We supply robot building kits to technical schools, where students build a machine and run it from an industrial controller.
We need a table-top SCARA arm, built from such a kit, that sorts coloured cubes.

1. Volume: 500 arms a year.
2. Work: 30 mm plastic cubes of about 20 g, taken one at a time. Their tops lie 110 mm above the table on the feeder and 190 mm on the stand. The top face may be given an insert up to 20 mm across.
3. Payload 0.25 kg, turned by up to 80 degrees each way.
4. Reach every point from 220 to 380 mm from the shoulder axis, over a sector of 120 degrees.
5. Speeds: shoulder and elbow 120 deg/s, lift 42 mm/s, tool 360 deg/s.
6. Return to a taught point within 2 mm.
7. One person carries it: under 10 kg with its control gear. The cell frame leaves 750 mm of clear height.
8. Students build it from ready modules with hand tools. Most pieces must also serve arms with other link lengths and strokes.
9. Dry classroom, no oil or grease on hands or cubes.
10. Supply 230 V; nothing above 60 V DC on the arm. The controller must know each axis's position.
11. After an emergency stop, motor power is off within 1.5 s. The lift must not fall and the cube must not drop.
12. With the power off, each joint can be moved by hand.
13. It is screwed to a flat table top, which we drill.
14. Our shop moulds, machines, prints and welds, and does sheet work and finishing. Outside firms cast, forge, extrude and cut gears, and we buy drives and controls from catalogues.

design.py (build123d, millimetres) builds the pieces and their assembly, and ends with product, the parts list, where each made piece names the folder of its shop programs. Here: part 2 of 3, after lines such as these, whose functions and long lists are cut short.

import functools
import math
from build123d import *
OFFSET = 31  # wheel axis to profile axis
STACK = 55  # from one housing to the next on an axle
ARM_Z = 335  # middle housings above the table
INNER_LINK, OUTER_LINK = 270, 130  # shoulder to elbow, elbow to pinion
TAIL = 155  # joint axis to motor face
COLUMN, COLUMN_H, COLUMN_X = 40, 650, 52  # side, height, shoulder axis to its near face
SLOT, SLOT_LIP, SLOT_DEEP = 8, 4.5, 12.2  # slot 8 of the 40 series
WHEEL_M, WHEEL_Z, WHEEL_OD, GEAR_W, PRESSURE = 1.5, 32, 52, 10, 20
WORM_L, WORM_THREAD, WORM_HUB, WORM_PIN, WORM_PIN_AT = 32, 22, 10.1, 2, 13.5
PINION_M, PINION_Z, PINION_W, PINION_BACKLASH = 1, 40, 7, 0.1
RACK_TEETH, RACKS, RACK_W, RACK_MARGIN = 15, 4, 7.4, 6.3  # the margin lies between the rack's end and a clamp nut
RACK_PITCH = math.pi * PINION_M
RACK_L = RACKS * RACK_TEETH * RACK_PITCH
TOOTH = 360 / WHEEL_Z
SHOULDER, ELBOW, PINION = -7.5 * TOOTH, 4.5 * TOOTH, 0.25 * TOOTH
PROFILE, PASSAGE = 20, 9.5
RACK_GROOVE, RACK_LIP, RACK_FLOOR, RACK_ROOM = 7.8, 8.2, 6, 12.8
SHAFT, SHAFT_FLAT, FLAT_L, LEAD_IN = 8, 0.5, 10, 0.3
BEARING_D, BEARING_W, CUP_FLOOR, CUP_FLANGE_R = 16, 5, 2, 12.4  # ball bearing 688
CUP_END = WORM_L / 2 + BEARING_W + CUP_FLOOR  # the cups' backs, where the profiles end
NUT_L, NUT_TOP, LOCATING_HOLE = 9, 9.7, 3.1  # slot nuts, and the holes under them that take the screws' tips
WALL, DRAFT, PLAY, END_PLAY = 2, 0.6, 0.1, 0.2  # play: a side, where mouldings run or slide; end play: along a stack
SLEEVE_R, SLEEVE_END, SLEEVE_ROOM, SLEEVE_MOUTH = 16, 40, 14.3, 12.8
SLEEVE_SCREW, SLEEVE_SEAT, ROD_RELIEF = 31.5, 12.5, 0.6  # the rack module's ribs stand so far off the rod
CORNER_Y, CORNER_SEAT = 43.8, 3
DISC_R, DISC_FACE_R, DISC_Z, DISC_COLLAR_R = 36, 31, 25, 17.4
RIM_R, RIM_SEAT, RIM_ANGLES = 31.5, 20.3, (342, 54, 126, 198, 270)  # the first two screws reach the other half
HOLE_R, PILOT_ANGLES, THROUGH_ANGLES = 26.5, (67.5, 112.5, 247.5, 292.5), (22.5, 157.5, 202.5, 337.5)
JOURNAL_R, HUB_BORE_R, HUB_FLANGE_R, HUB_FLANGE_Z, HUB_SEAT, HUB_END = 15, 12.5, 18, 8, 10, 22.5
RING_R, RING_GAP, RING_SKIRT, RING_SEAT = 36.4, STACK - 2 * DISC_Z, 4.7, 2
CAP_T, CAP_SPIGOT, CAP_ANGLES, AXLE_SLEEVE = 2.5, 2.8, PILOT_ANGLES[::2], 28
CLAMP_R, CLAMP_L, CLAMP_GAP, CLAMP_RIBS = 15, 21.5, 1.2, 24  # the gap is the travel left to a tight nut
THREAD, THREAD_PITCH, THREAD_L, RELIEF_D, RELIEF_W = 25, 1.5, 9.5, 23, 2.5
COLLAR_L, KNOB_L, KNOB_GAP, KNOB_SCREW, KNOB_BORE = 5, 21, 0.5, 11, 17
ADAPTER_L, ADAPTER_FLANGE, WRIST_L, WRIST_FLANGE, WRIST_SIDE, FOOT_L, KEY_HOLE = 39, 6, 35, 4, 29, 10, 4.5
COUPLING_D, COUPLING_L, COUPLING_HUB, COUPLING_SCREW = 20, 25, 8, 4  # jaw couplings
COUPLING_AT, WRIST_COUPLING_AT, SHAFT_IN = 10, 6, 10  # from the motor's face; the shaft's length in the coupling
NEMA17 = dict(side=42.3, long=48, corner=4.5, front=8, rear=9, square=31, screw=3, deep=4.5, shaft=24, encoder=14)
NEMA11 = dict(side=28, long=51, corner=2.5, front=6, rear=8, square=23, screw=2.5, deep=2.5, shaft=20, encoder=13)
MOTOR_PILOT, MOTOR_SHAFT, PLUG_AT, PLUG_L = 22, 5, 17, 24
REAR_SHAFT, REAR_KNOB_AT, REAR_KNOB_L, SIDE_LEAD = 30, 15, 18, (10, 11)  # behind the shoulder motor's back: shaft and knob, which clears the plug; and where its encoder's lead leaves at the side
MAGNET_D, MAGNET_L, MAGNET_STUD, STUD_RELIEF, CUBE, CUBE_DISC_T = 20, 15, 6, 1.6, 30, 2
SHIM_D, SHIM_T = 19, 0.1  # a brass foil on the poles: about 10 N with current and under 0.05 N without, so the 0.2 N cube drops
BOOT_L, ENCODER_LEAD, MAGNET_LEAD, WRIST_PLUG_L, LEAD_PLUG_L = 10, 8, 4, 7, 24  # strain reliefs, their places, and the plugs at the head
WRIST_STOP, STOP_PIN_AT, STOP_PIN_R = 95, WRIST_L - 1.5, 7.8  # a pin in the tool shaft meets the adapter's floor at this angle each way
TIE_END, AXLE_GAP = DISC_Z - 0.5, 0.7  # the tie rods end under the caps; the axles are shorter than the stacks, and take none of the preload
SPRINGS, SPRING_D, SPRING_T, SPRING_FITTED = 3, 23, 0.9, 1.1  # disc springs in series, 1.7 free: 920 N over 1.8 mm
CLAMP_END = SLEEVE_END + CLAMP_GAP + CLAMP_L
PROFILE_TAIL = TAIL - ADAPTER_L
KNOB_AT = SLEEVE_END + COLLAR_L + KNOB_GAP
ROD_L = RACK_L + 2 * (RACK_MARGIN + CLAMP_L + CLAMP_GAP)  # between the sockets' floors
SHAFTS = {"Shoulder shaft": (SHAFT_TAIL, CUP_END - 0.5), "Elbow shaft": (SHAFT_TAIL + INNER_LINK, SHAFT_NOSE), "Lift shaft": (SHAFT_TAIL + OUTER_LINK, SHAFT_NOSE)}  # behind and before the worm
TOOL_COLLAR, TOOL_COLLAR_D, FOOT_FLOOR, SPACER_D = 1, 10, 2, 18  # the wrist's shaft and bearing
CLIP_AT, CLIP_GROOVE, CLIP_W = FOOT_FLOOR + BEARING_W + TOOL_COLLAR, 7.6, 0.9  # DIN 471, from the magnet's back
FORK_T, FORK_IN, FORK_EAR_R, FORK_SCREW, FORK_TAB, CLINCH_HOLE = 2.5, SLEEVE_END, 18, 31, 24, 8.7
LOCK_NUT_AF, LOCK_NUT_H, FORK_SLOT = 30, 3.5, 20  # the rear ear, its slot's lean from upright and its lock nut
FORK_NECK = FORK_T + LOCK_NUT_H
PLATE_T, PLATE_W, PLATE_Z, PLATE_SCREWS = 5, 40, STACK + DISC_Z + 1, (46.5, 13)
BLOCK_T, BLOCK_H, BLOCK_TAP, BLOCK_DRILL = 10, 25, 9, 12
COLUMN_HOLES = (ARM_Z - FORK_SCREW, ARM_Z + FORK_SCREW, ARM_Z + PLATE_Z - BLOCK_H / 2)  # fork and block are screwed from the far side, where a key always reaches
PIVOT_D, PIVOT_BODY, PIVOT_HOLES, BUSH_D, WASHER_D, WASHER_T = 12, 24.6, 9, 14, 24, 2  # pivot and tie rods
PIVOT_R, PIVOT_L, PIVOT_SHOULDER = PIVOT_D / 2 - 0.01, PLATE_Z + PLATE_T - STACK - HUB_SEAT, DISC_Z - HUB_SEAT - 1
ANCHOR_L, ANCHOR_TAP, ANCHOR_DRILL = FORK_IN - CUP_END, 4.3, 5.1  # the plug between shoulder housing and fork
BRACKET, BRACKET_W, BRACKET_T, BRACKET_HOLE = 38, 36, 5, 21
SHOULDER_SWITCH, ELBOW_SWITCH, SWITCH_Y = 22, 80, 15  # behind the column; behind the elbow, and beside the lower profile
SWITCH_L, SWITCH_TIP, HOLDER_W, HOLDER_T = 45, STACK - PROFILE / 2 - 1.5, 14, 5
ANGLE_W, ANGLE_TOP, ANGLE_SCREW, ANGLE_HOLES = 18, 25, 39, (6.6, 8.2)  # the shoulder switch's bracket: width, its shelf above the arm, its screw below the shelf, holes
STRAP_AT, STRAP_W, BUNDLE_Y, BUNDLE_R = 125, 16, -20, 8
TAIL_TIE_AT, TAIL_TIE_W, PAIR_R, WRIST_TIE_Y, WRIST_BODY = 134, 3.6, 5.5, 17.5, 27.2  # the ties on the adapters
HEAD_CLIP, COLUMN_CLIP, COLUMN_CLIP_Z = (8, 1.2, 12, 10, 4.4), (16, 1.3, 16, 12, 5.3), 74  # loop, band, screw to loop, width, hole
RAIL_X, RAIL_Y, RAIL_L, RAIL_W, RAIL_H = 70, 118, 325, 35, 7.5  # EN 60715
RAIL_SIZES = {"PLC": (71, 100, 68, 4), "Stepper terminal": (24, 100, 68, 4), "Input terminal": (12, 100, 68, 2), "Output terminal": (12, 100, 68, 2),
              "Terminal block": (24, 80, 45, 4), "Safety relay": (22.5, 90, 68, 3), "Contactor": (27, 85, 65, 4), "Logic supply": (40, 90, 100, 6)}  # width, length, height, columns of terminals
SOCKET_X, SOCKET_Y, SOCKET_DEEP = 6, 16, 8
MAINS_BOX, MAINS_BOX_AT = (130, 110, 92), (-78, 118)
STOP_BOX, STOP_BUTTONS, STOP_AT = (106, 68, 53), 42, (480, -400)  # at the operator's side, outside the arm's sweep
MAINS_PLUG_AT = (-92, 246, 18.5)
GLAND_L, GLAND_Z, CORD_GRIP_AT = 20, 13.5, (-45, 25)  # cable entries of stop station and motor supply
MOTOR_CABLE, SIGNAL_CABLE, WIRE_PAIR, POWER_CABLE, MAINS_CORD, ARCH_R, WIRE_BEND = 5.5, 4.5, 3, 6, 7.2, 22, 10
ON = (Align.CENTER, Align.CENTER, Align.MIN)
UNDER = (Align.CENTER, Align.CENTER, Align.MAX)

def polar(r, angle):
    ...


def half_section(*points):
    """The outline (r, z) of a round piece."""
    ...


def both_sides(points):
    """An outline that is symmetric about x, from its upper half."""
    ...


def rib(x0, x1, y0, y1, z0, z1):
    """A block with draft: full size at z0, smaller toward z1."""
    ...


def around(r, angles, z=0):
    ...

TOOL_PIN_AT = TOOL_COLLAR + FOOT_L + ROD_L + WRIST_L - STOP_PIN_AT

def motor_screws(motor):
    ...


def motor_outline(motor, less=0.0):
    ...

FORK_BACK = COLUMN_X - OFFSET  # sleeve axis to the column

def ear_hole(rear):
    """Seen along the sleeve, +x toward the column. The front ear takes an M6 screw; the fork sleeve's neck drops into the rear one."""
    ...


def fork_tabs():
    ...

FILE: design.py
@functools.cache
def make_fork():
    """The sleeve's axis is y; the back lies on the column at +x."""
    out = FORK_IN + FORK_T
    with BuildPart() as fork:
        with BuildSketch():
            for x, y, r, mode in ((FORK_BACK, out, 2 * FORK_T, Mode.ADD), (FORK_BACK - FORK_T, FORK_IN, FORK_T, Mode.SUBTRACT)):
                with Locations((x - 30, 0)):
                    RectangleRounded(60, 2 * y, r, mode=mode)
        extrude(amount=FORK_EAR_R, both=True)
        with BuildSketch(Plane.XZ):
            Circle(FORK_EAR_R)
            Rectangle(FORK_BACK, 2 * FORK_EAR_R, align=(Align.MIN, Align.CENTER))
        extrude(amount=out, both=True, mode=Mode.INTERSECT)
        extrude(Plane.YZ.offset(FORK_BACK) * fork_tabs(), -FORK_T)
        for way, rear in ((1, False), (-1, True)):
            extrude(Plane.XZ * ear_hole(rear), out, dir=(0, -way, 0), mode=Mode.SUBTRACT)
    return fork.part


@functools.cache
def make_top_plate():
    x, y = PLATE_SCREWS
    with BuildPart() as plate:
        with BuildSketch():
            Circle(PLATE_W / 2)
            Rectangle(COLUMN_X, PLATE_W, align=(Align.MIN, Align.CENTER))
        extrude(amount=PLATE_T)
        Hole(BUSH_D / 2)
        with Locations((x, y, PLATE_T), (x, -y, PLATE_T)):
            CounterSinkHole(2.25, 4.5, counter_sink_angle=90)
    return plate.part


@functools.cache
def make_plate_block():
    """Its top lies at z = 0, its back on the column at x = 0."""
    x, y = PLATE_SCREWS
    with BuildPart() as block:
        Box(BLOCK_T, PLATE_W, BLOCK_H, align=(Align.MAX, Align.CENTER, Align.MAX))
        with Locations(Location((-BLOCK_T, 0, -BLOCK_H / 2), (0, -90, 0))):
            Hole(3)  # M6 through
        with Locations((x - COLUMN_X, y), (x - COLUMN_X, -y)):
            Hole(2, BLOCK_TAP)
            Hole(1.65, BLOCK_DRILL)
    return block.part


@functools.cache
def make_anchor():
    """It fills the shoulder sleeve's front end, from the bearing cup at z = 0 to the fork's ear."""
    with BuildPart() as anchor:
        Cylinder(PROFILE / 2, ANCHOR_L, align=ON)
        chamfer(anchor.edges().filter_by(GeomType.CIRCLE).sort_by(Axis.Z)[-1], LEAD_IN)
        Hole(3)  # M6 through
        for s in (1, -1):  # M3 from each half of the housing
            with Locations(Location((s * PROFILE / 2, 0, SLEEVE_SCREW - CUP_END), (0, s * 90, 0))):
                Hole(1.5, ANCHOR_TAP)
                Hole(1.25, ANCHOR_DRILL)
    return anchor.part


@functools.cache
def make_pivot():
    """The shoulder tie rod's upper nut: centred in the hub, journal on top, its shoulder under the bush."""
    r = PIVOT_R
    with BuildPart() as pivot:  # M8 through
        revolve(half_section((4, 0), (PIVOT_BODY / 2, 0), (PIVOT_BODY / 2, PIVOT_SHOULDER), (r, PIVOT_SHOULDER), (r, PIVOT_L - 0.5), (r - 0.5, PIVOT_L), (4, PIVOT_L)), Axis.Z)
        with Locations((PIVOT_HOLES, 0, PIVOT_SHOULDER), (-PIVOT_HOLES, 0, PIVOT_SHOULDER)):  # for a face spanner
            Hole(1.5, 4)
    return pivot.part


@functools.cache
def make_switch_holder(blank=False):
    """A saddle on the profile, whose axis is x, with an eye tapped M8 x 1 for a switch."""
    top = SLEEVE_SEAT
    with BuildPart() as holder:
        with BuildSketch(Plane.XY.offset(top)):
            with Locations((0, SWITCH_Y / 2)):
                SlotCenterToCenter(SWITCH_Y, HOLDER_W, 90)
        extrude(amount=-HOLDER_T, taper=1)
        with Locations(Rot(0, 90, 0)):
            Cylinder(PROFILE / 2, 2 * HOLDER_W, mode=Mode.SUBTRACT)
        with Locations((0, SWITCH_Y / 2)):
            add(rib(-HOLDER_W / 2 + WALL, HOLDER_W / 2 - WALL, -3, 1.5, top - HOLDER_T - 0.5, top - 2.5), mode=Mode.SUBTRACT)
        Hole(1.6, 2 * top)
        with Locations((0, SWITCH_Y, top)):
            Hole(3.45 if blank else 4)
    return holder.part


def angle_leg(length):
    """A leg of the switch bracket, from the corner along y; it is round about its hole."""
    with BuildSketch() as leg:
        Rectangle(ANGLE_W, length, align=(Align.CENTER, Align.MIN))
        with Locations((0, length)):
            Circle(ANGLE_W / 2)
    return leg.sketch


@functools.cache
def make_switch_bracket():
    """Its back lies on the column at y = 0, its shelf's top at z = 0."""
    back = Plane((0, 0, 0), x_dir=(1, 0, 0), z_dir=(0, 1, 0))
    with BuildPart() as bracket:
        extrude(angle_leg(SHOULDER_SWITCH), -FORK_T)
        extrude(back * angle_leg(ANGLE_SCREW), FORK_T)
        for at, r in ((FORK_T, FORK_T), (0, 2 * FORK_T)):
            fillet(bracket.edges().filter_by(Axis.X).sort_by_distance((0, at, -at))[0], r)
        with Locations((0, SHOULDER_SWITCH)):
            Hole(ANGLE_HOLES[1] / 2, FORK_T)
        with Locations(back * Pos(0, ANGLE_SCREW, FORK_T)):
            Hole(ANGLE_HOLES[0] / 2, FORK_T)
    return bracket.part


# ---------------------------------------------------------------- bought parts
@functools.cache
def make_screw(kind, d, length):
    head_d, head_h = {("cap", 2.5): (4.5, 2.5), ("cap", 3): (5.5, 3), ("cap", 6): (10, 6), ("button", 3): (5.7, 1.65), ("button", 5): (9.5, 2.75), ("button", 6): (10.5, 3.3),
                      ("pan", 2.2): (4.2, 1.83), ("pan", 3): (5.7, 2.49), ("sunk", 3): (6, 0), ("sunk", 4): (9, 0), ("set", 3): (3, 0)}[kind, d]
    r, rim, point = d / 2, head_d / 2, (0.8 * d if kind == "pan" else 0.12 * d)
    head = {"cap": [(r, 0), (rim, 0), (rim, 0.9 * head_h), (0.9 * rim, head_h)], "button": [(r, 0), (rim, 0), (rim, 0.15 * head_h), (0.8 * rim, 0.62 * head_h), (0.42 * rim, head_h)],
            "pan": [(r, 0), (rim, 0), (rim, 0.55 * head_h), (0.65 * rim, head_h)], "sunk": [(r, r - rim), (rim, 0)], "set": [(r, 0)]}[kind]
    with BuildPart() as screw:
        revolve(half_section((0, -length), (0.1 * d if kind == "pan" else r - point, -length), (r, point - length), *head, (0, head_h)), Axis.Z)
        with BuildSketch(Plane.XY.offset(head_h)):
            if kind == "pan":
                Rectangle(d, 0.25 * d)
                Rectangle(0.25 * d, d)
            else:
                RegularPolygon({"cap": 0.82, "set": 0.5}.get(kind, 0.65) * r, 6, major_radius=False)
        extrude(amount=-0.4 * d, mode=Mode.SUBTRACT)
    return screw.part


@functools.cache
def make_tube(outside, inside, length):
    """Washers, discs and rings."""
    with BuildPart() as tube:
        Cylinder(outside / 2, length, align=ON)
        if inside:
            Hole(inside / 2)
    return tube.part


@functools.cache
def make_bearing_ring(outside, inside):
    with BuildPart() as ring:
        add(make_tube(outside, inside, BEARING_W))
        chamfer(ring.edges().filter_by(GeomType.CIRCLE), 0.2)
    return ring.part


@functools.cache
def make_spring_pin():
    with BuildPart() as roll:
        Cylinder(WORM_PIN / 2, 10, align=ON)
        chamfer(roll.edges().filter_by(GeomType.CIRCLE), 0.2)
        Hole(WORM_PIN / 2 - 0.4)
        Box(0.24, WORM_PIN, 10, align=(Align.CENTER, Align.MAX, Align.MIN), mode=Mode.SUBTRACT)
    return roll.part


def make_tie_rod(length):
    with BuildPart() as rod:
        Cylinder(4, length, align=UNDER)
        chamfer(rod.edges().filter_by(GeomType.CIRCLE), 0.6)
    return rod.part


@functools.cache
def make_thin_nut():
    with BuildPart() as nut:
        with BuildSketch():
            RegularPolygon(6.5, 6, major_radius=False)
            Circle(4, mode=Mode.SUBTRACT)
        extrude(amount=4)
        revolve(half_section((0, 0), (6.5, 0), (7.6, 0.8), (7.6, 3.2), (6.5, 4), (0, 4)), Axis.Z, mode=Mode.INTERSECT)
    return nut.part


@functools.cache
def make_lock_nut():
    with BuildPart() as nut:
        with BuildSketch():
            RegularPolygon(6.5, 6, major_radius=False)
            Circle(4, mode=Mode.SUBTRACT)
        extrude(amount=9.2)
        revolve(half_section((0, 0), (6.5, 0), (7.6, 0.8), (7.6, 6), (6.5, 6.8), (6.1, 6.8), (6.1, 8.3), (5.2, 9.2), (0, 9.2)), Axis.Z, mode=Mode.INTERSECT)
    return nut.part


def make_gland_nut():
    with BuildPart() as nut:
        with BuildSketch():
            RegularPolygon(LOCK_NUT_AF / 2, 6, major_radius=False)
            Circle(THREAD / 2, mode=Mode.SUBTRACT)
        extrude(amount=LOCK_NUT_H)
        Cone(0.48 * LOCK_NUT_AF + 1.73 * LOCK_NUT_H, 0.48 * LOCK_NUT_AF, LOCK_NUT_H, align=ON, mode=Mode.INTERSECT)
    return nut.part


def make_clinch_nut():
    with BuildPart() as nut:
        revolve(half_section((3, -0.9), (CLINCH_HOLE / 2, -0.9), (CLINCH_HOLE / 2, 0), (5.5, 0), (5.5, 4), (3, 4)), Axis.Z)
    return nut.part


def make_disc_spring():
    """As fitted; its outer edge stands on z = 0."""
    with BuildPart() as spring:
        revolve(half_section((SPRING_D / 2, 0), (SPRING_D / 2, SPRING_T), (4.1, SPRING_FITTED), (4.1, SPRING_FITTED - SPRING_T)), Axis.Z)
    return spring.part


@functools.cache
def make_t_nut(thread):
    with BuildPart() as nut:
        with BuildSketch(Plane.YZ.offset(-8)):
            Polygon(*[(y, z) for z, y in both_sides([(1.2, 3.9), (0, 3.9), (0, 6.75), (-4, 6.75), (-6.4, 4.35)])], align=None)
        extrude(amount=22)
        with Locations((11.65, 0, -5.95)):
            Sphere(1.75)
        Hole(thread / 2, 13)
    return nut.part


@functools.cache
def make_corner_bracket():
    """It stands on z = 0 with its back on x = 0."""
    with BuildPart() as bracket:
        with BuildSketch(Plane.XZ):
            Polygon((0, 0), (BRACKET, 0), (BRACKET, BRACKET_T), (BRACKET_T, BRACKET), (0, BRACKET), align=None)
        extrude(amount=BRACKET_W / 2, both=True)
        with Locations((BRACKET_T, 0, BRACKET_T)):
            Box(BRACKET, BRACKET_W - 6, BRACKET, align=(Align.MIN, Align.CENTER, Align.MIN), mode=Mode.SUBTRACT)
        with Locations((BRACKET_HOLE, 0, 0), Location((0, 0, BRACKET_HOLE), (0, 90, 0))):
            Cylinder(3.3, 2 * BRACKET_T, mode=Mode.SUBTRACT)
    return bracket.part


@functools.cache
def make_plain_bush():
    with BuildPart() as bush:
        revolve(half_section((PIVOT_D / 2 + 0.03, -1), (10, -1), (10, 0), (BUSH_D / 2, 0), (BUSH_D / 2, PLATE_T), (PIVOT_D / 2 + 0.03, PLATE_T)), Axis.Z)
    return bush.part


@functools.cache
def make_circlip():
    with BuildPart() as clip:
        with BuildSketch():
            with Locations((0, 0.3)):
                Circle(5)
            with Locations((0, -5.2)):
                RectangleRounded(6, 3.2, 1)
            Circle(CLIP_GROOVE / 2, mode=Mode.SUBTRACT)
            Rectangle(1, 8, align=(Align.CENTER, Align.MAX), mode=Mode.SUBTRACT)
            with Locations((1.7, -5.4), (-1.7, -5.4)):
                Circle(0.6, mode=Mode.SUBTRACT)
        extrude(amount=0.8)
    return clip.part


def make_motor_bells(motor):
    """The motor's face lies on z = 0, its shaft points to +z."""
    with BuildPart() as bells:
        extrude(motor_outline(motor), -motor["front"])
        extrude(motor_outline(motor).moved(Pos(0, 0, -motor["long"])), motor["rear"])
        Cylinder(MOTOR_PILOT / 2, 2, align=ON)
        with Locations((0, 0, 2)):
            Hole(MOTOR_SHAFT / 2 + 0.05, motor["front"] + 1)
        with Locations(*motor_screws(motor)):
            Hole(motor["screw"] / 2, motor["deep"])
    return bells.part


def make_motor_stator(motor):
    with BuildPart() as stator:
        with BuildSketch(Plane.XY.offset(-motor["front"])) as outline:
            Rectangle(motor["side"] - 0.4, motor["side"] - 0.4)
            chamfer(outline.vertices(), motor["corner"] * 1.4)
        extrude(amount=motor["front"] + motor["rear"] - motor["long"])
    return stator.part


def bored(shape):
    """A motor's part with a way for a shaft that comes out behind."""
    with BuildPart() as hollow:
        add(shape)
        Cylinder(MOTOR_SHAFT / 2 + 0.05, 4 * NEMA17["long"], mode=Mode.SUBTRACT)
    return hollow.part


def make_motor_knob():
    """Its face toward the motor lies on z = 0."""
    with BuildPart() as knob:
        Cylinder(COUPLING_D / 2, REAR_KNOB_L, align=ON)
        chamfer(knob.edges().filter_by(GeomType.CIRCLE), 0.5)
        Cylinder(MOTOR_SHAFT / 2, REAR_SHAFT - REAR_KNOB_AT + 1, align=ON, mode=Mode.SUBTRACT)
        with Locations(Location((-COUPLING_D / 2, 0, COUPLING_SCREW), (0, -90, 0))):
            Hole(1.5, COUPLING_D / 2)
    return knob.part


def make_motor_shaft(motor, behind=0):
    """It ends in the front bell, or so far behind the motor's back, with a flat for a knob."""
    inside = motor["long"] + behind if behind else motor["front"] - 1.2
    with BuildPart() as shaft:
        with Locations((0, 0, motor["shaft"])):
            Cylinder(MOTOR_SHAFT / 2, motor["shaft"] + inside, align=UNDER)
        chamfer(shaft.edges().group_by(Axis.Z)[-1], 0.3)
        with Locations((-MOTOR_SHAFT / 2, 0, motor["shaft"])):
            Box(2 * SHAFT_FLAT, MOTOR_SHAFT, 15, align=UNDER, mode=Mode.SUBTRACT)
        if behind:
            with Locations((MOTOR_SHAFT / 2, 0, -inside)):
                Box(2 * SHAFT_FLAT, MOTOR_SHAFT, behind - REAR_KNOB_AT, align=ON, mode=Mode.SUBTRACT)
    return shaft.part


def boot(where, cable):
    """A moulded strain relief round a lead."""
    r = cable / 2
    with BuildPart() as sleeve:
        revolve(half_section((r, 0), (r + 1.5, 0), (r + 0.6, BOOT_L), (r, BOOT_L)), Axis.Z)
    return sleeve.part.moved(where)


def make_encoder(motor, side=False):
    with BuildPart() as encoder:
        with BuildSketch(Plane.XY.offset(-motor["long"])):
            Circle(12.5)
            Rectangle(15, 22, align=(Align.MIN, Align.CENTER))
        extrude(amount=-motor["encoder"])
        fillet(encoder.edges().group_by(Axis.Z)[0], 1)
        if side:
            add(boot(Location((SIDE_LEAD[0], -SIDE_LEAD[1], -motor["long"] - motor["encoder"] / 2), (90, 0, 0)), SIGNAL_CABLE))
        elif motor is NEMA17:
            add(boot(Location((ENCODER_LEAD, 0, -motor["long"] - motor["encoder"]), (180, 0, 0)), SIGNAL_CABLE))
    return encoder.part


def make_motor_plug():
    with BuildPart() as plug:  # keyed four-pin plug, with a latch and a hood that clamps the cable's jacket
        with Locations((-PLUG_AT, 0, -NEMA17["long"])):
            Box(8, 18, PLUG_L, align=UNDER)
        chamfer(plug.edges().group_by(Axis.Z)[0].filter_by(Axis.X), 4.5)
        with Locations((-PLUG_AT - 4.5, 0, -NEMA17["long"] - 5)):
            Box(2, 5, 12, align=UNDER)
        with Locations(Location((-PLUG_AT, 0, -NEMA17["long"] - PLUG_L), (180, 0, 0))):
            Hole(MOTOR_CABLE / 2, 6)
    return plug.part


WRIST_PLUG_AT = (NEMA11["side"] / 2, 0, NEMA11["rear"] / 2 - NEMA11["long"])


def make_wrist_plug():
    with BuildPart() as plug:  # keyed and latched, for motor and encoder; its hood clamps the cable's jacket
        with Locations(WRIST_PLUG_AT):
            Box(WRIST_PLUG_L, 16, 7, align=(Align.MIN, Align.CENTER, Align.CENTER))
            with Locations(Location((WRIST_PLUG_L, 0, 0), (0, 90, 0))):
                Hole(SIGNAL_CABLE / 2, 4)
        chamfer(plug.edges().group_by(Axis.X)[-1].filter_by(Axis.Z), 3)
    return plug.part


def make_lead_plug():
    """A mated plug and socket in the magnet's lead, along z."""
    half = LEAD_PLUG_L / 2
    outline = [(WIRE_PAIR / 2, half), (2.4, half), (3.5, half - 5), (3.5, 0.3)]
    with BuildPart() as plug:
        revolve(half_section(*outline, (3.2, 0), *[(r, -z) for r, z in outline[::-1]]), Axis.Z)
    return plug.part


def coupling_jaws(angle):
    with BuildSketch(Plane.XY.offset(COUPLING_HUB + 0.5)) as jaws:
        with PolarLocations(0, 2, angle):
            Polygon((0, 0), polar(COUPLING_D, -25), polar(COUPLING_D, 25), align=None)
        Circle(COUPLING_D / 2, mode=Mode.INTERSECT)
        Circle(5.5, mode=Mode.SUBTRACT)
    return jaws.sketch


@functools.cache
def make_coupling_hub(bore, angle):
    with BuildPart() as hub:
        Cylinder(COUPLING_D / 2, COUPLING_HUB + 0.5, align=ON)
        extrude(coupling_jaws(angle), COUPLING_L - 2 * COUPLING_HUB - 1.5)
        Hole(bore / 2)
        with Locations(Location((-COUPLING_D / 2, 0, COUPLING_SCREW), (0, -90, 0))):
            Hole(1.5, COUPLING_D / 2)
    return hub.part


@functools.cache
def make_coupling_spider():
    with BuildPart() as spider:
        with Locations((0, 0, COUPLING_HUB + 0.5)):
            Cylinder(COUPLING_D / 2 - 0.2, COUPLING_L - 2 * COUPLING_HUB - 1, align=ON)
        for angle in (0, 90):
            extrude(coupling_jaws(angle), COUPLING_L, mode=Mode.SUBTRACT)
        Hole(SHAFT / 2 + 0.2, COUPLING_L * 2)
        Cylinder(SHAFT / 2 + 0.2, COUPLING_L, align=ON, mode=Mode.SUBTRACT)
    return spider.part


def make_magnet():
    with BuildPart() as magnet:
        Cylinder(MAGNET_D / 2, MAGNET_L, align=UNDER)
        chamfer(magnet.edges().filter_by(GeomType.CIRCLE), 0.4)
        Hole(2, MAGNET_STUD + 2)
        revolve(half_section((4.5, -MAGNET_L), (8, -MAGNET_L), (8, 0.5 - MAGNET_L), (4.5, 0.5 - MAGNET_L)), Axis.Z, mode=Mode.SUBTRACT)
        add(boot(Location((0, MAGNET_D / 2 - 2, -MAGNET_LEAD), (-90, 0, 0)), WIRE_PAIR))
    return magnet.part


def make_cube():
    with BuildPart() as cube:
        Box(CUBE, CUBE, CUBE, align=UNDER)
        fillet(cube.edges(), 1)
        Hole(MAGNET_D / 2 + 0.05, CUBE_DISC_T)
    return cube.part


def make_switch():
    with BuildPart() as switch:
        Cylinder(4, SWITCH_L, align=UNDER)
        chamfer(switch.edges().filter_by(GeomType.CIRCLE), 0.5)
    return switch.part


def make_strap(r, bundle_y, bundle_r, thick, wide):
    """A band round a tube and the cables beside it."""
    with BuildPart() as strap:
        for grow, mode in ((thick, Mode.ADD), (0, Mode.SUBTRACT)):
            with BuildSketch():
                with BuildLine():
                    CenterArc((0, 0), r + grow, 0, 360)
                    CenterArc((0, bundle_y), bundle_r + grow, 0, 360)
                make_hull()
            extrude(amount=wide, mode=mode)
    return strap.part


def make_p_clip(loop, band, reach, wide, hole):
    """Its screw stands at the origin; the loop lies toward +x and runs along y."""
    with BuildPart() as clip:
        with BuildSketch(Plane.XZ):
            with Locations((-wide / 2, 0)):
                Rectangle(reach + wide / 2, 2 * band, align=(Align.MIN, Align.MIN))
            with Locations((reach, loop / 2 + band)):
                Circle(loop / 2 + band)
                Circle(loop / 2, mode=Mode.SUBTRACT)
        extrude(amount=wide / 2, both=True)
        Hole(hole / 2)
    return clip.part


def make_cable_tie(thick, thin):
    """Round two cables that lie side by side, the thick one toward +x."""
    with BuildPart() as band:
        with BuildSketch():
            with Locations(((thick - thin) / 4, 0)):
                SlotOverall(thick + thin + 2.4, thick + 1.9)
                SlotOverall(thick + thin + 0.4, thick - 0.1, mode=Mode.SUBTRACT)
            with Locations((thick + 2.5, 0)):
                Rectangle(4, 4.5)
        extrude(amount=1.5, both=True)
    return band.part


def make_mains_plug():
    with BuildPart() as plug:  # CEE 7/7
        revolve(half_section((0, 0), (5, 0), (7, 18), (15, 26), (18.5, 38), (18.5, 58), (0, 58)), Axis.Z)
        with Locations((0, 9.5, 58), (0, -9.5, 58)):
            Cylinder(2.4, 19, align=ON)
    return plug.part


def make_rail():
    with BuildPart() as rail:
        with BuildSketch(Plane.YZ):
            Polygon(*[(y, z) for z, y in both_sides([(1, 12.5), (RAIL_H, 12.5), (RAIL_H, RAIL_W / 2), (RAIL_H - 1, RAIL_W / 2), (RAIL_H - 1, 13.5), (0, 13.5)])], align=None)
        extrude(amount=RAIL_L)
        with BuildSketch():
            with Locations((RAIL_L / 2, 0)):
                with GridLocations(25, 0, RAIL_L // 25, 1):
                    SlotOverall(15, 6.2)
        extrude(amount=1, mode=Mode.SUBTRACT)
    return rail.part


@functools.cache
def make_rail_unit(width, length, height, columns):
    """A case that hooks over the rail, with spring terminals in its top."""
    with BuildPart() as unit:
        with Locations((width / 2, 0, 4)):
            Box(width - 0.2, length, height, align=ON)
        chamfer(unit.edges().filter_by(Axis.X).group_by(Axis.Z)[-1], 6)
        with BuildSketch(Plane.YZ):  # the rail's bed, between two springy latches
            edge = RAIL_W / 2
            Polygon(*[(y, z) for z, y in both_sides([(RAIL_H, edge - 1.5), (22, edge - 1.5), (22, edge), (RAIL_H - 1, edge), (RAIL_H - 1, edge - 0.6), (4, edge)])], align=None)
            with Locations((edge + 2.25, 13), (-edge - 2.25, 13)):
                Rectangle(1.5, 18)
        extrude(amount=width, mode=Mode.SUBTRACT)
        with Locations((width / 2, -SOCKET_Y / 2, height + 4)):
            with GridLocations(SOCKET_X, SOCKET_Y, columns, 4):
                Box(3.6, 7, 2 * SOCKET_DEEP, mode=Mode.SUBTRACT)
    return unit.part


def gland(where, bore):
    """An M20 cable gland that grips its cable."""
    with BuildPart() as grip:
        with BuildSketch():
            RegularPolygon(12, 6, major_radius=False)
        extrude(amount=GLAND_L / 2)
        Cylinder(10, GLAND_L, align=ON)
        fillet(grip.edges().group_by(Axis.Z)[-1], 4)
        with Locations((0, 0, GLAND_L)):
            Hole(bore / 2 + 0.1, GLAND_L / 2)
    return grip.part.moved(where)


def make_motor_supply():
    x, y, z = MAINS_BOX
    with BuildPart() as supply:
        Box(x, y, z, align=ON)
        fillet(supply.edges().filter_by(Axis.Y), 2)
        with Locations((0, -y / 2, z / 2)):
            with Locations(*[(10 + 6.5 * i, 0, 6.5 * k - 36) for i in range(8) for k in range(10)]):  # vent mesh
                Box(5, 4, 5, mode=Mode.SUBTRACT)
            with Locations((-30, 0, 15)):
                Box(44, 16, 14)
        add(gland(Location((CORD_GRIP_AT[0], y / 2, CORD_GRIP_AT[1]), (-90, 0, 0)), MAINS_CORD))
    return supply.part


def make_stop_box():
    with BuildPart() as box:
        Box(*STOP_BOX, align=ON)
        fillet(box.edges().filter_by(Axis.Z), 6)
        add(gland(Location((0, STOP_BOX[1] / 2, GLAND_Z), (-90, 0, 0)), POWER_CABLE))
    return box.part


def make_stop_button():
    with BuildPart() as button:
        revolve(half_section((0, 0), (14, 0), (14, 23), (20, 25), (20, 33), (14, 38), (0, 39)), Axis.Z)
    return button.part


def make_reset_button():
    with BuildPart() as button:
        revolve(half_section((0, 0), (14.5, 0), (14.5, 9), (13, 11), (11.5, 11), (11.5, 10), (0, 10)), Axis.Z)
    return button.part


# ---------------------------------------------------------------- where each copy stands, and the order in which it is put
FLIP = Rot(0, 180, 0)
TABLE = Location()
INNER = Pos(0, 0, ARM_Z) * Rot(0, 0, SHOULDER)
ELBOW_AT = INNER * Pos(INNER_LINK, 0, 0)
OUTER = ELBOW_AT * Rot(0, 0, ELBOW)
SHOULDER_MODULE = Pos(0, 0, ARM_Z) * Rot(0, 0, 90) * FLIP  # its sleeve lies beside the column
LIFT_MODULE = OUTER * Pos(OUTER_LINK, -OFFSET, -OFFSET) * Rot(-90, 0, 0)
RACK_MODULE = LIFT_MODULE * Pos(0, 0, STACK) * Rot(0, 0, 90)
RACK_START = math.radians(PINION) * PINION_M * PINION_Z / 2 - RACK_L / 2
ROD_TOP = RACK_START + RACK_L / 2 - ROD_L / 2
STROKE = [round(RACK_START - RACK_MARGIN + SLEEVE_END, 1), round(RACK_START + RACK_L + RACK_MARGIN - SLEEVE_END, 1)]  # until a clamp nut meets the sleeve
UP, DOWN = (0, 0, 1), (0, 0, -1)

places, bodies, joins, mounted = {}, {"base": []}, [], []


def line_of(module):
    """The axis of a module's sleeve as z, with +y toward the wheel and the motor at -z."""
    return module * Pos(0, -OFFSET, 0) * Rot(0, 90, 0)


def along(line, z, way=1):
    return line * Pos(0, 0, z) * (FLIP if way < 0 else Location())


def point(frame, *xyz):
    return [round(v, 3) for v in (frame * Pos(*xyz)).position]


def heading(frame, xyz):
    return [round(v, 6) + 0.0 for v in (frame * Pos(*xyz)).position - frame.position]


def copy(piece, where, body):
    places.setdefault(piece, []).append(where)
    name = f"{piece}-{len(places[piece])}"
    bodies.setdefault(body, []).append(name)
    return name


def put(names, frame=None, side=UP, travel=40):
    names = [names] if isinstance(names, str) else names
    return {"put": names, "from": heading(frame, side), "travel": round(travel)} if frame else {"put": names}


def fit(piece, where, body, travel=40, side=UP):
    """A copy that comes along one of its own axes."""
    return put(copy(piece, where, body), where, side, travel)


def group(name, steps, frame, side, travel):
    return [{"group": name, "steps": steps}, put("@" + name, frame, side, travel)]


def rotor(name, middle, module, angle, body, side, travel=60):
    """Wheel, pinion or spacer, pressed on the pegs of two hubs."""
    frame = module * Rot(0, 0, angle)
    faces = (frame, frame * FLIP)
    middles, hubs = [copy(middle, face, body) for face in faces[:2 if middle == "Worm wheel half" else 1]], [copy("Hub", face, body) for face in faces]
    joins.extend([hub, part, "press"] for hub in hubs for part in middles)
    steps = [put(middles[0]), *[put(part, frame, DOWN, 10) for part in middles[1:]], *[put(hub, face, UP, 15) for hub, face in zip(hubs, faces)]]
    return group(name, steps, module, side, travel)


def housing(module, body, inside=(), half="Housing half"):
    """Halves and discs close round the sleeve's line."""
    steps, screws = [], []
    for face in (module * FLIP, module):
        steps += [fit(half, face, body, 45), fit("Face disc", face, body, 30), *(inside if face is not module else ())]
        seats = around(RIM_R, RIM_ANGLES, RIM_SEAT)
        screws += [put([copy("Long rim screw", face * s, body) for s in seats[:2]] + [copy("Rim screw", face * s, body) for s in seats[2:]], face, UP, 40),
                   fit("Corner screw", face * Pos(SLEEVE_SCREW, -CORNER_Y, CORNER_SEAT), body)]
    return steps + screws


def sleeve_screw(face, x, body, piece="Sleeve screw"):
    return fit(piece, face * Pos(x, -OFFSET, SLEEVE_SEAT), body, 25)


def ring_and_nut(nose, profile, body):
    beaded = body == "rod"
    ring = copy("Rod ring" if beaded else "Clamp ring", nose, body)
    joins.append([ring, profile, "snap" if beaded else "clamp"])
    return ring, copy("Clamp nut", nose * Pos(0, 0, CLAMP_GAP), body)


def clamp(line, z, way, profile, body, side, travel):
    """The clamp at a housing's end, its nose toward way, slid on from side."""
    nose = along(line, z, way)
    return [put(name, line, (0, 0, side), travel) for name in (copy("Clamp sleeve", nose, body), *ring_and_nut(nose, profile, body))[::way * side]]


def groove_nut(face, x, profile, body, line, side, travel, piece="Slot nut"):
    """A drop of adhesive keeps the nut where its screw will find it."""
    nut = copy(piece, face * Pos(x, -OFFSET, 0), body)
    joins.append([nut, profile, "glue"])
    return put(nut, line, (0, 0, side), travel)


def passing(module, profile, body, side, travel):
    """Clamps and slot nuts of a housing that a profile only passes."""
    line, steps = line_of(module), []
    for end in (-side, side):
        pair = [clamp(line, end * SLEEVE_END, end, profile, body, side, travel), [groove_nut(module, end * SLEEVE_SCREW, profile, body, line, side, travel)]]
        steps += [step for part in pair[::-end * side] for step in part]
    return steps


def idle_module(name, module, angle, body, axle_body):
    steps = housing(module, body, rotor(name, "Hub spacer", module, angle, axle_body, UP))
    return steps + [sleeve_screw(module, x, body, "Locating screw") for x in (-SLEEVE_SCREW, SLEEVE_SCREW)]


def coupling_ring(face, body):
    ring = face * Pos(0, 0, DISC_Z)
    return [fit("Coupling ring", ring, body, 25), put([copy("Rim screw", ring * s, body) for s in around(HOLE_R, PILOT_ANGLES, RING_SEAT)], ring, UP, 25)]


def cap(face, body):
    return [fit("Face cap", face * Pos(0, 0, DISC_Z), body, 20), put([copy("Cap screw", face * s, body) for s in around(HOLE_R, CAP_ANGLES, DISC_Z + CAP_T)], face, UP, 20)]


def cable_clip(piece, size, screw, where, body):
    return [{"put": [copy(piece, where, body)], "in_place": "opened"}, fit(screw, where * Pos(0, 0, 2 * size[1]), body, 25)]


def bearing(where, fixed, turning, seat, shaft):
    rings = [copy("Bearing outer ring", where, fixed), copy("Bearing inner ring", where, turning)]
    joins.append([rings[1], shaft, "glue"])  # a slide fit with retaining compound
    joins.append([rings[0], seat, "press"])
    return rings


def worm_frame(module, angle):
    return line_of(module) * Rot(0, 0, -WHEEL_Z * (angle - TOOTH / 2))


def worm_shaft(piece, module, angle, fixed, turning):
    """Shaft, pinned worm, bearings and their cups."""
    frame, (tail, nose) = worm_frame(module, angle), SHAFTS[piece]
    shaft, worm = copy(piece, frame, turning), copy("Worm", frame, turning)
    dowel = copy("Worm pin", frame * Pos(WORM_HUB / 2 - 0.05, 0, WORM_PIN_AT) * Rot(0, -90, 0), turning)
    joins.extend([[dowel, worm, "press"], [dowel, shaft, "press"]])
    steps = [put(shaft), put(worm, frame, UP, nose + 25), put(dowel, frame, (-1, 0, 0), 20)]
    for way, travel in ((1, nose), (-1, tail)):
        cup = copy("Bearing cup", along(frame, way * CUP_END, -way), fixed)
        steps += [put(bearing(along(frame, way * WORM_L / 2, way), fixed, turning, cup, shaft), frame, (0, 0, way), travel), put(cup, frame, (0, 0, way), travel)]
    return steps


def knob(frame, body):
    return [fit("Adjusting knob", frame * Pos(0, 0, KNOB_AT), body, 30),
            fit("Knob screw", frame * Pos(SHAFT_FLAT - SHAFT / 2 - 8, 0, KNOB_AT + KNOB_SCREW) * Rot(0, -90, 0), body, 20)]

def motor_unit(name, face, turn, profile, fixed, turning, wrist=False, unit=None):
    """Motor, coupling and adapter are built aside and clamped on the profile's end."""
    kind, motor = ("Wrist motor", NEMA11) if wrist else ("Motor", NEMA17)
    length, flange, at = (WRIST_L, WRIST_FLANGE, WRIST_COUPLING_AT) if wrist else (ADAPTER_L, ADAPTER_FLANGE, COUPLING_AT)
    case, first, second = face * Rot(0, 0, turn), face * Pos(0, 0, at), face * Pos(0, 0, at + COUPLING_L) * Rot(180, 0, 0)
    parts = [copy(f"{unit or kind} {part}", case, fixed) for part in ("bells", "stator", "encoder", "plug")] + [copy(f"{unit or kind} shaft", face, turning)]
    coupling = [copy("Coupling hub 5", first, turning), copy("Coupling spider", first, turning), copy("Coupling hub 8", second, turning)]
    set_screw = lambda hub, shaft: fit("Coupling screw", hub * Pos(SHAFT_FLAT - shaft / 2 - 6, 0, COUPLING_SCREW) * Rot(0, -90, 0), turning, 25)
    adapter = copy("Wrist adapter" if wrist else "Motor adapter", face, fixed)
    steps = [put(parts), put(coupling, face, UP, 30), set_screw(first, MOTOR_SHAFT), put(adapter, face, UP, 50),
             put([copy(f"{kind} screw", face * Pos(x, y, flange), fixed) for x, y in motor_screws(motor)], face, UP, 70),
             *[put(part, face, UP, 30) for part in ring_and_nut(face * Pos(0, 0, length), profile, fixed)]]
    return group(name, steps, face, DOWN, 50) + [set_screw(second, SHAFT)]


def tied(piece, where, body, to):
    band = copy(piece, where, body)
    joins.append([band, to, "tie"])
    return {"put": [band], "in_place": "tied"}


def home_switch(name, axis, shelf, body):
    """A switch and its upper nut, set from above on a shelf at that height over the frame."""
    return group(name, [put(copy("Home switch", axis * Pos(0, 0, SWITCH_TIP), body)), fit("Switch nut", axis * Pos(0, 0, shelf), body)], axis, UP, 35)


def tie(frame, z, way, body):
    """Washer and nut on the end of a tie rod; at its lower end the disc springs lie between them."""
    seat, springs = along(frame, z, way), SPRINGS if way < 0 else 0
    level = lambda k: seat * Pos(0, 0, WASHER_T + k * SPRING_FITTED)
    stack = [put(copy("Disc spring", level(k + 1) * FLIP if k % 2 else level(k), body), seat, UP, 20) for k in range(springs)]
    return [fit("Tie washer", seat, body, 20), *stack, fit("Tie nut", level(springs), body, 20)]


def shoulder_module():
    """The fork holds both ends of the sleeve: the front by a screw in the anchor, the rear between the sleeve and a lock nut."""
    module, line, angle = SHOULDER_MODULE, line_of(SHOULDER_MODULE), 270 - SHOULDER
    faces, rear, far = ((module, -1), (module * FLIP, 1)), along(line, -SLEEVE_END, -1), PROFILE_TAIL + 10
    profile = copy("Shoulder profile", along(line, -PROFILE_TAIL), "base")
    steps = worm_shaft("Shoulder shaft", module, angle, "base", "shoulder worm") + [put(profile, line, DOWN, far)]
    steps += [groove_nut(face, back * SLEEVE_SCREW, profile, "base", line, -1, far) for face, back in faces] + [fit("Fork sleeve", rear, "base", far)]
    steps += rotor("shoulder wheel", "Worm wheel half", module, angle, "inner link", (0, 1, 0)) + housing(module, "base") + [fit("Anchor", along(line, CUP_END), "base")]
    steps += [sleeve_screw(face, x, "base") for face, _ in faces for x in (-SLEEVE_SCREW, SLEEVE_SCREW)]
    at = Pos(OFFSET, 0, ARM_Z)
    fork, nuts = copy("Shoulder fork", at, "base"), [copy("Clinch nut", at * Pos(FORK_BACK - FORK_T, 0, z) * Rot(0, -90, 0), "base") for z in (-FORK_SCREW, FORK_SCREW)]
    joins.extend([nut, fork, "press"] for nut in nuts)
    steps += group("fork", [put(fork), put(nuts, at, (-1, 0, 0), 10)], at * Rot(0, -FORK_SLOT, 0), DOWN, 70)
    steps += [fit("Fork screw", along(line, FORK_IN + FORK_T), "base"), fit("Fork lock nut", rear * Pos(0, 0, FORK_T), "base", far)]
    steps += [put(part, rear, UP, far) for part in ring_and_nut(rear * Pos(0, 0, FORK_NECK), profile, "base")]
    steps += motor_unit("shoulder motor", along(line, -TAIL), 0, profile, "base", "shoulder worm", unit="Shoulder motor")
    behind = along(line, -TAIL) * Pos(0, 0, -NEMA17["long"] - REAR_KNOB_AT) * FLIP  # the knob's set screw faces up, away from the plug
    return steps + [fit("Motor knob", behind, "shoulder worm", 30),
                    fit("Coupling screw", behind * Pos(SHAFT_FLAT - MOTOR_SHAFT / 2 - 6, 0, COUPLING_SCREW) * Rot(0, -90, 0), "shoulder worm", 25)]


def driven_link(piece, shaft, module, angle, passed, length, body, turning):
    """A profile with the drive shaft inside, from the tail through one housing to the worm in the next."""
    line, own, head = line_of(passed) * Pos(0, 0, length), line_of(module), module is LIFT_MODULE
    profile, stub, far = copy(piece, along(line, -PROFILE_TAIL - length), body), copy("Stub", along(own, CUP_END), body), length + TAIL
    steps = worm_shaft(shaft, module, angle, body, turning) + [put(profile, line, DOWN, far), put(stub, own, UP, 50)]
    steps += [groove_nut(module, -SLEEVE_SCREW, profile, body, line, -1, far, "Dovetail nut" if head else "Slot nut")]
    steps += clamp(own, -SLEEVE_END, -1, profile, body, -1, far) + passing(passed, profile, body, -1, far)
    stub_face, x = (module * FLIP, -SLEEVE_SCREW) if head else (module, SLEEVE_SCREW)
    steps += [groove_nut(stub_face, x, stub, body, line, 1, 50), fit("End collar", along(own, SLEEVE_END), body)]
    screws = [sleeve_screw(module, -SLEEVE_SCREW, body, "Sleeve screw" if head else "Locating screw"), sleeve_screw(stub_face, x, body)]
    return steps, screws + knob(worm_frame(module, angle), turning), profile


def upper_link():
    shoulder, elbow, body = INNER * Pos(0, 0, STACK), ELBOW_AT * Pos(0, 0, STACK), "inner link"
    steps, last, profile = driven_link("Upper profile", "Elbow shaft", elbow, ELBOW, shoulder, INNER_LINK, body, "elbow worm")
    steps += rotor("elbow wheel", "Worm wheel half", elbow, ELBOW, "outer link", (0, 1, 0)) + housing(elbow, body) + last
    steps += idle_module("upper shoulder hubs", shoulder, 0, body, body) + coupling_ring(shoulder * FLIP, body)
    steps += motor_unit("elbow motor", along(line_of(shoulder), -TAIL), 90, profile, body, "elbow worm")
    return steps + [tied("Tail tie", along(line_of(shoulder), -TAIL_TIE_AT - TAIL_TIE_W / 2), body, f"Motor adapter-{len(places['Motor adapter'])}")]


def lower_link():
    shoulder, elbow, body = INNER * Pos(0, 0, -STACK), ELBOW_AT * Pos(0, 0, -STACK), "inner link"
    line = line_of(shoulder)
    profile = copy("Lower profile", along(line, -CLAMP_END), body)
    strap = copy("Cable strap", along(line, STRAP_AT), body)
    joins.append([strap, profile, "tie"])
    steps = [put(profile), {"put": [strap], "in_place": "wound"}, groove_nut(elbow, -ELBOW_SWITCH, profile, body, line, 1, 160)]
    steps += passing(shoulder, profile, body, -1, 140) + passing(elbow, profile, body, 1, 140)
    steps += idle_module("lower shoulder hubs", shoulder, 0, body, body) + idle_module("lower elbow hubs", elbow, ELBOW, body, "outer link")
    saddle = elbow * Pos(-ELBOW_SWITCH, -OFFSET, 0) * Rot(0, 0, 180)
    steps += coupling_ring(shoulder, body) + [fit("Switch holder", saddle, body, 25), sleeve_screw(elbow, -ELBOW_SWITCH, body, "Locating screw")]
    return steps + home_switch("elbow switch", saddle * Pos(0, SWITCH_Y, 0), SLEEVE_SEAT, body)


ROD_LINE = line_of(RACK_MODULE)
TOOL = ROD_LINE * Pos(0, 0, ROD_TOP + ROD_L + FOOT_L + TOOL_COLLAR) * Rot(180, 0, 0)  # the magnet's back
POLES = TOOL * Pos(0, 0, -MAGNET_L - SHIM_T)
WRIST_FACE = along(ROD_LINE, ROD_TOP - WRIST_L)
WRIST_TIE = WRIST_FACE * Pos(0, 0, WRIST_L - 4) * Rot(0, 0, -90)
HEAD_CLIP_AT = RACK_MODULE * Pos(*polar(HOLE_R, PILOT_ANGLES[3]), DISC_Z + CAP_T)


def rack_module():
    """The racks are pushed together between two nuts, which set screws lock in the rod's groove."""
    line, foot_at, far = ROD_LINE, along(ROD_LINE, ROD_TOP + ROD_L, -1), ROD_L + 40
    rod = copy("Lift rod", along(line, ROD_TOP), "rod")
    racks = [copy("Rack", RACK_MODULE * Pos(RACK_START + k * RACK_TEETH * RACK_PITCH, -OFFSET, 0), "rod") for k in range(RACKS)]
    ends = [RACK_MODULE * Pos(x, -OFFSET, 0) * Rot(-90, 0, 0) for x in (RACK_START - NUT_L / 2, RACK_START + RACK_L + NUT_L / 2)]
    first, last = [copy("Dovetail nut", end, "rod") for end in ends]
    steps = [put(rod)] + [put(part, line, UP, ROD_L) for part in (first, *racks, last)] + [fit("Rack screw", end * Pos(0, 0, RACK_FLOOR + 4), "rod", 15) for end in ends]
    steps += [fit("Guide bush", along(line, way * SLEEVE_END, way), "outer link", 110) for way in (1, -1)]
    steps += rotor("pinion", "Pinion", RACK_MODULE, PINION - 90, "head axle", (0, 1, 0)) + housing(RACK_MODULE, "outer link", half="Rack housing half")
    foot, shaft, seat = copy("Rod foot", foot_at, "rod"), copy("Tool shaft", TOOL, "tool"), foot_at * Pos(0, 0, FOOT_FLOOR - FOOT_L)
    magnet, shim = copy("Magnet", TOOL, "tool"), copy("Magnet shim", POLES, "tool")
    dowel = copy("Stop pin", TOOL * Pos(STOP_PIN_R, 0, TOOL_PIN_AT) * Rot(0, -90, 0), "tool")
    joins.extend([[shim, magnet, "glue"], [dowel, shaft, "press"]])
    spindle = [put(shaft), put(bearing(seat, "rod", "tool", foot, shaft), TOOL, DOWN, 25), fit("Circlip", TOOL * Pos(0, 0, CLIP_AT), "tool", far), put(foot, TOOL, DOWN, 45),
               fit("Bearing spacer", seat * Pos(0, 0, BEARING_W), "rod", far), *[put(part, foot_at, UP, far) for part in ring_and_nut(foot_at, rod, "rod")],
               fit("Tool washer", TOOL, "tool", 20, DOWN), put(magnet, TOOL, DOWN, 20), put(shim, TOOL, DOWN, 10)]
    steps += group("spindle", spindle, TOOL, DOWN, far + 10) + [put(dowel, TOOL, (1, 0, 0), 20)] + motor_unit("wrist motor", WRIST_FACE, 90, rod, "rod", "tool", wrist=True)
    return steps + [tied("Wrist tie", WRIST_TIE, "rod", "Wrist adapter-1")]


def outer_link():
    body, axle = "outer link", LIFT_MODULE * Rot(0, 0, PINION)
    steps, last, profile = driven_link("Outer profile", "Lift shaft", LIFT_MODULE, PINION, OUTER, OUTER_LINK, body, "lift worm")
    steps += rotor("lift wheel", "Worm wheel half", LIFT_MODULE, PINION, "head axle", (0, 1, 0)) + housing(LIFT_MODULE, body) + last
    steps += idle_module("middle elbow hubs", OUTER, 0, body, body) + coupling_ring(OUTER, body) + coupling_ring(OUTER * FLIP, body)
    steps += motor_unit("lift motor", along(line_of(OUTER), -TAIL), 0, profile, body, "lift worm")
    steps += [fit("Head axle", axle * Pos(0, 0, -HUB_SEAT), "head axle", 60), fit("Axle sleeve", axle * Pos(0, 0, HUB_END), "head axle", 70),
              fit("Joining ring", RACK_MODULE * Pos(0, 0, DISC_Z - STACK), body, 70)]
    steps += group("rack module", rack_module(), RACK_MODULE, UP, 70) + [fit("Head tie rod", axle * Pos(0, 0, STACK + TIE_END), "head axle", 120)]
    steps += tie(axle, -HUB_SEAT, -1, "head axle") + tie(axle, STACK + HUB_SEAT, 1, "head axle") + cap(LIFT_MODULE * FLIP, body) + cap(RACK_MODULE, body)
    steps += [put([copy("Head screw", RACK_MODULE * s, body) for s in around(HOLE_R, THROUGH_ANGLES, DISC_Z + CAP_T)], RACK_MODULE, UP, 80)]
    return steps + cable_clip("Head clip", HEAD_CLIP, "Head clip screw", HEAD_CLIP_AT, body)


COLUMN_FOOT = Pos(COLUMN_X + COLUMN / 2, 0, 0)


def column_face(angle, z):
    """On a slot, with z out of it and x downward."""
    return COLUMN_FOOT * Rot(0, 0, angle) * Pos(COLUMN / 2, 0, z) * Rot(0, 90, 0)


def column():
    angle_at = COLUMN_FOOT * Pos(0, COLUMN / 2, ARM_Z + ANGLE_TOP)
    seats = [column_face(0, BRACKET_HOLE), column_face(90, BRACKET_HOLE), column_face(90, COLUMN_CLIP_Z), column_face(90, ARM_Z + ANGLE_TOP - ANGLE_SCREW)]
    nuts = [copy(piece, seat * Pos(0, 0, -SLOT_LIP), "base") for piece, seat in zip(("T nut", "T nut", "Clip nut", "T nut"), seats)]
    steps = [put(copy("Column", COLUMN_FOOT, "base"))] + [put(nut, TABLE, UP, COLUMN_H) for nut in nuts]
    for angle, seat in zip((0, 90), seats):
        corner = COLUMN_FOOT * Rot(0, 0, angle) * Pos(COLUMN / 2, 0, 0)
        mounted.append(copy("Corner bracket", corner, "base"))
        steps += [put(mounted[-1], corner, (1, 0, 0), 30), fit("Column screw", seat * Pos(0, 0, BRACKET_T), "base")]
    steps += cable_clip("Column clip", COLUMN_CLIP, "Column clip screw", seats[2], "base")
    steps += [fit("Switch bracket", angle_at, "base", 30, (0, 1, 0)), fit("Bracket screw", seats[3] * Pos(0, 0, FORK_T), "base")]
    switch = angle_at * Pos(0, SHOULDER_SWITCH, -ANGLE_TOP)
    steps += home_switch("shoulder switch", switch, ANGLE_TOP, "base") + [fit("Switch nut", switch * Pos(0, 0, ANGLE_TOP - FORK_T) * FLIP, "base", 30)]
    steps += group("shoulder module", shoulder_module(), TABLE, (-1, 0, 0), 60)
    return steps + [fit("Mount screw", column_face(0, z) * Pos(0, 0, -SLOT_DEEP), "base", 60) for z in COLUMN_HOLES[:2]]


RAIL_UNITS = [(piece, *RAIL_SIZES[piece][::2], RAIL_SIZES[piece][3])
              for piece in ("PLC", *["Stepper terminal"] * 4, "Input terminal", "Output terminal", "Terminal block", "Safety relay", "Contactor", "Logic supply")]
RAIL_AT = [RAIL_X + 10 + sum(unit[1] for unit in RAIL_UNITS[:k]) for k in range(len(RAIL_UNITS))]
PLC, STEPPER, INPUTS, OUTPUTS, BLOCK, RELAY, CONTACTOR, LOGIC = 0, 1, 5, 6, 7, 8, 9, 10  # their places on the rail


def control_gear():
    rail = copy("Mounting rail", Pos(RAIL_X, RAIL_Y, 0), "base")
    units = [copy(piece, Pos(x, RAIL_Y, 0), "base") for (piece, *_), x in zip(RAIL_UNITS, RAIL_AT)]
    joins.extend([unit, rail, "snap"] for unit in units)
    supply, lid = copy("Motor supply", Pos(*MAINS_BOX_AT), "base"), Pos(*STOP_AT, STOP_BOX[2])
    stop = [copy("Stop box", Pos(*STOP_AT), "base"), *[copy(piece, lid * Pos(s * STOP_BUTTONS / 2, 0, 0), "base") for piece, s in (("Stop button", -1), ("Reset button", 1))]]
    mounted.extend([rail, supply, stop[0]])
    return [put(rail, TABLE, UP, 20), *[put(unit, TABLE, UP, 110) for unit in units], put(supply, TABLE, UP, 100), put(stop, TABLE, UP, 100),
            put(copy("Mains plug", Pos(*MAINS_PLUG_AT) * Rot(0, 90, 0), "base"), TABLE, UP, 100)]


def whole_order():
    end, plate = STACK + HUB_SEAT, Pos(0, 0, ARM_Z + PLATE_Z)
    lower, upper = lower_link(), upper_link()
    steps = column() + [fit("Long axle", INNER * Pos(0, 0, -end), "inner link", 160)] + group("lower link", lower, TABLE, DOWN, 70)
    steps += [fit("Long axle", OUTER * Pos(0, 0, -end), "outer link", 80)] + group("outer link", outer_link(), TABLE, UP, 120) + group("upper link", upper, TABLE, UP, 90)
    for frame, body in ((INNER, "inner link"), (OUTER, "outer link")):
        steps += [fit("Tie rod", frame * Pos(0, 0, STACK + TIE_END), body, 170)] + tie(frame, -end, -1, body)
    steps += tie(OUTER, end, 1, "outer link") + [fit("Pivot", INNER * Pos(0, 0, end), "inner link", 20)]
    top, bush = copy("Top plate", plate, "base"), copy("Pivot bush", plate, "base")
    joins.append([bush, top, "press"])
    screws = [copy("Plate screw", plate * Pos(PLATE_SCREWS[0], s * PLATE_SCREWS[1], PLATE_T), "base") for s in (1, -1)]
    steps += group("top plate", [put(top), put(bush, TABLE, DOWN, 15), fit("Plate block", plate * Pos(COLUMN_X, 0, 0), "base", 15, DOWN), put(screws, TABLE, UP, 20)], TABLE, UP, 40)
    steps += [fit("Block screw", column_face(0, COLUMN_HOLES[2]) * Pos(0, 0, -SLOT_DEEP), "base", 60)]  # tightened last, where the bush has found the pivot
    for face in (INNER * Pos(0, 0, -STACK) * FLIP, ELBOW_AT * Pos(0, 0, -STACK) * FLIP, ELBOW_AT * Pos(0, 0, STACK)):
        steps += cap(face, "inner link")
    held = POLES * Rot(0, 0, 30)
    cube, disc = copy("Cube", held, "tool"), copy("Cube disc", held * Pos(0, 0, -CUBE_DISC_T), "tool")
    joins.extend([[disc, cube, "glue"], [disc, "Magnet-1", "magnet"]])
    return steps + control_gear() + cable_ties() + group("cube", [put(cube), put(disc, held, UP, 10)], held, DOWN, 20)


# ---------------------------------------------------------------- cables
def stations(body, frame, *points):
    return [(body, (frame * Pos(*xyz)).position) for xyz in points]


def tangents(path):
    """The way through each point: that of the arc through it and its neighbours."""
    legs = [b - a for (_, a), (_, b) in zip(path, path[1:])]
    return [(a / a.length ** 2 + b / b.length ** 2).normalized() for a, b in zip(legs[:1] + legs, legs + legs[-1:])]


def lane(path, side, up):
    """One cable's place beside the middle of a bundle."""
    normal, beside = Vector(UP), []
    for (body, at), way in zip(path, tangents(path)):
        normal = (normal - way * normal.dot(way)).normalized()
        beside.append((body, at + way.cross(normal) * side + normal * up))
    return beside


def lead_out(body, frame, xyz, way):
    """A terminal, and the way in which a cable leaves it."""
    return body, (frame * Pos(*xyz)).position, Vector(heading(frame, way))


def socket(unit, column, row, deep=1):
    _, width, height, columns = RAIL_UNITS[unit]
    return lead_out("base", Pos(RAIL_AT[unit] + width / 2, RAIL_Y, height + 4), (SOCKET_X * (column - (columns - 1) / 2), SOCKET_Y * (row - 2), -deep), UP)


def cable(d, *path, finish="black rubber"):
    """From terminal to terminal; a point may bring its own way."""
    ways = [spot[2] if len(spot) > 2 else way for spot, way in zip(path, tangents([spot[:2] for spot in path]))]
    ways[-1] = -ways[-1]
    return {"d": d, "finish": finish, "through": [[spot[0], [round(v, 2) for v in spot[1]], [round(v, 3) for v in way]] for spot, way in zip(path, ways)]}


def arch(end, way):
    """The top of the bow in which a cable, coming along way, drops into a terminal."""
    return "base", end[1] + (Vector(UP) - way) * ARCH_R, way


def to_rail(d, *path):
    """A cable that runs along the rail, rises beside its unit and bows into the terminal."""
    *path, end = path
    last, foot = path[-1][1], end[1]
    way = Vector(0, 1 if last.Y < RAIL_Y else -1)
    run = "base", Vector(foot.X - 2 * ARCH_R, last.Y, last.Z), Vector(1, 0)
    return cable(d, *path, run, ("base", foot - way * 2 * ARCH_R, Vector(UP)), arch(end, way), end)


def jumper(start, end, top, finish):
    """A wire pair that rises out of one terminal, runs level at top and drops into another."""
    a, b = [Vector(at.X, at.Y, top) for _, at, _ in (start, end)]
    way, up = (b - a).normalized(), Vector(UP)
    bow = [(a - up * WIRE_BEND, up), (a + way * WIRE_BEND, way), (b - way * WIRE_BEND, way), (b - up * WIRE_BEND, -up)]
    return cable(WIRE_PAIR, start, *[("base", *spot) for spot in bow], end, finish=finish)


def through_clip(body, where, size, way):
    loop, band, reach, wide, _ = size
    return stations(body, where, *[(reach, s * way * (wide / 2 + 1), loop / 2 + band) for s in (-1, 1)])


TAIL_LOOP = stations("outer link", OUTER, (-274, -40, -38), (-279, -45, -69), (-265, -48, -97), (-237, -50, -116), (-185, -48, -123))
TAIL_LOOP += stations("inner link", INNER, (218, -127, -111), (232, -96, -92), (216, -72, -73), (184, -63, -61))
UNDER_ELBOW = through_clip("outer link", HEAD_CLIP_AT, HEAD_CLIP, 1) + stations("outer link", OUTER, (124, 58, -57), (98, 53, -62), (79, 28, -60), (72, -6, -65), (45, -32, -82), (26, -49, -93))
UNDER_ELBOW += stations("inner link", INNER, (320, -48, -100), (296, -64, -93), (255, -64, -68), (205, -66, -55), (175, -57, -52))
HEAD_LANES = (1.6, -2.3)  # the wrist's cable above the middle of that loop, the magnet's below
TRUNK = stations("inner link", INNER, *[(x, BUNDLE_Y - OFFSET, -STACK) for x in (STRAP_AT + STRAP_W + 6, STRAP_AT - 4)])
TRUNK += stations("inner link", INNER, (90, -55, -60), (60, -58, -76), (32, -48, -102), (12, -26, -126), (2, -7, -155))  # it drops on the shoulder's axis
TRUNK += stations("base", TABLE, (4, 12, 115), (32, 27, 68)) + through_clip("base", column_face(90, COLUMN_CLIP_Z), COLUMN_CLIP, -1) + stations("base", TABLE, (104, 38, 46))
LEAD_PLUG_AT = OUTER * Pos(117, 58, -65) * Rot(0, 90, 0)


def cable_ties():
    ties = []
    for piece, path, across, spots in (("Cable tie", TAIL_LOOP, lane(TAIL_LOOP, 1, 0), (2, 3, 4)), ("Lead tie", lane(UNDER_ELBOW, 0, sum(HEAD_LANES) / 2), lane(UNDER_ELBOW, 0, 1), (6, 9))):
        ways = tangents(path)
        ties += [copy(piece, Plane(path[k][1], x_dir=across[k][1] - path[k][1], z_dir=ways[k]).location, path[k][0]) for k in spots]
    return [{"put": [band], "in_place": "tied"} for band in ties] + [{"put": [copy("Magnet plug", LEAD_PLUG_AT, "outer link")], "in_place": "threaded"}]
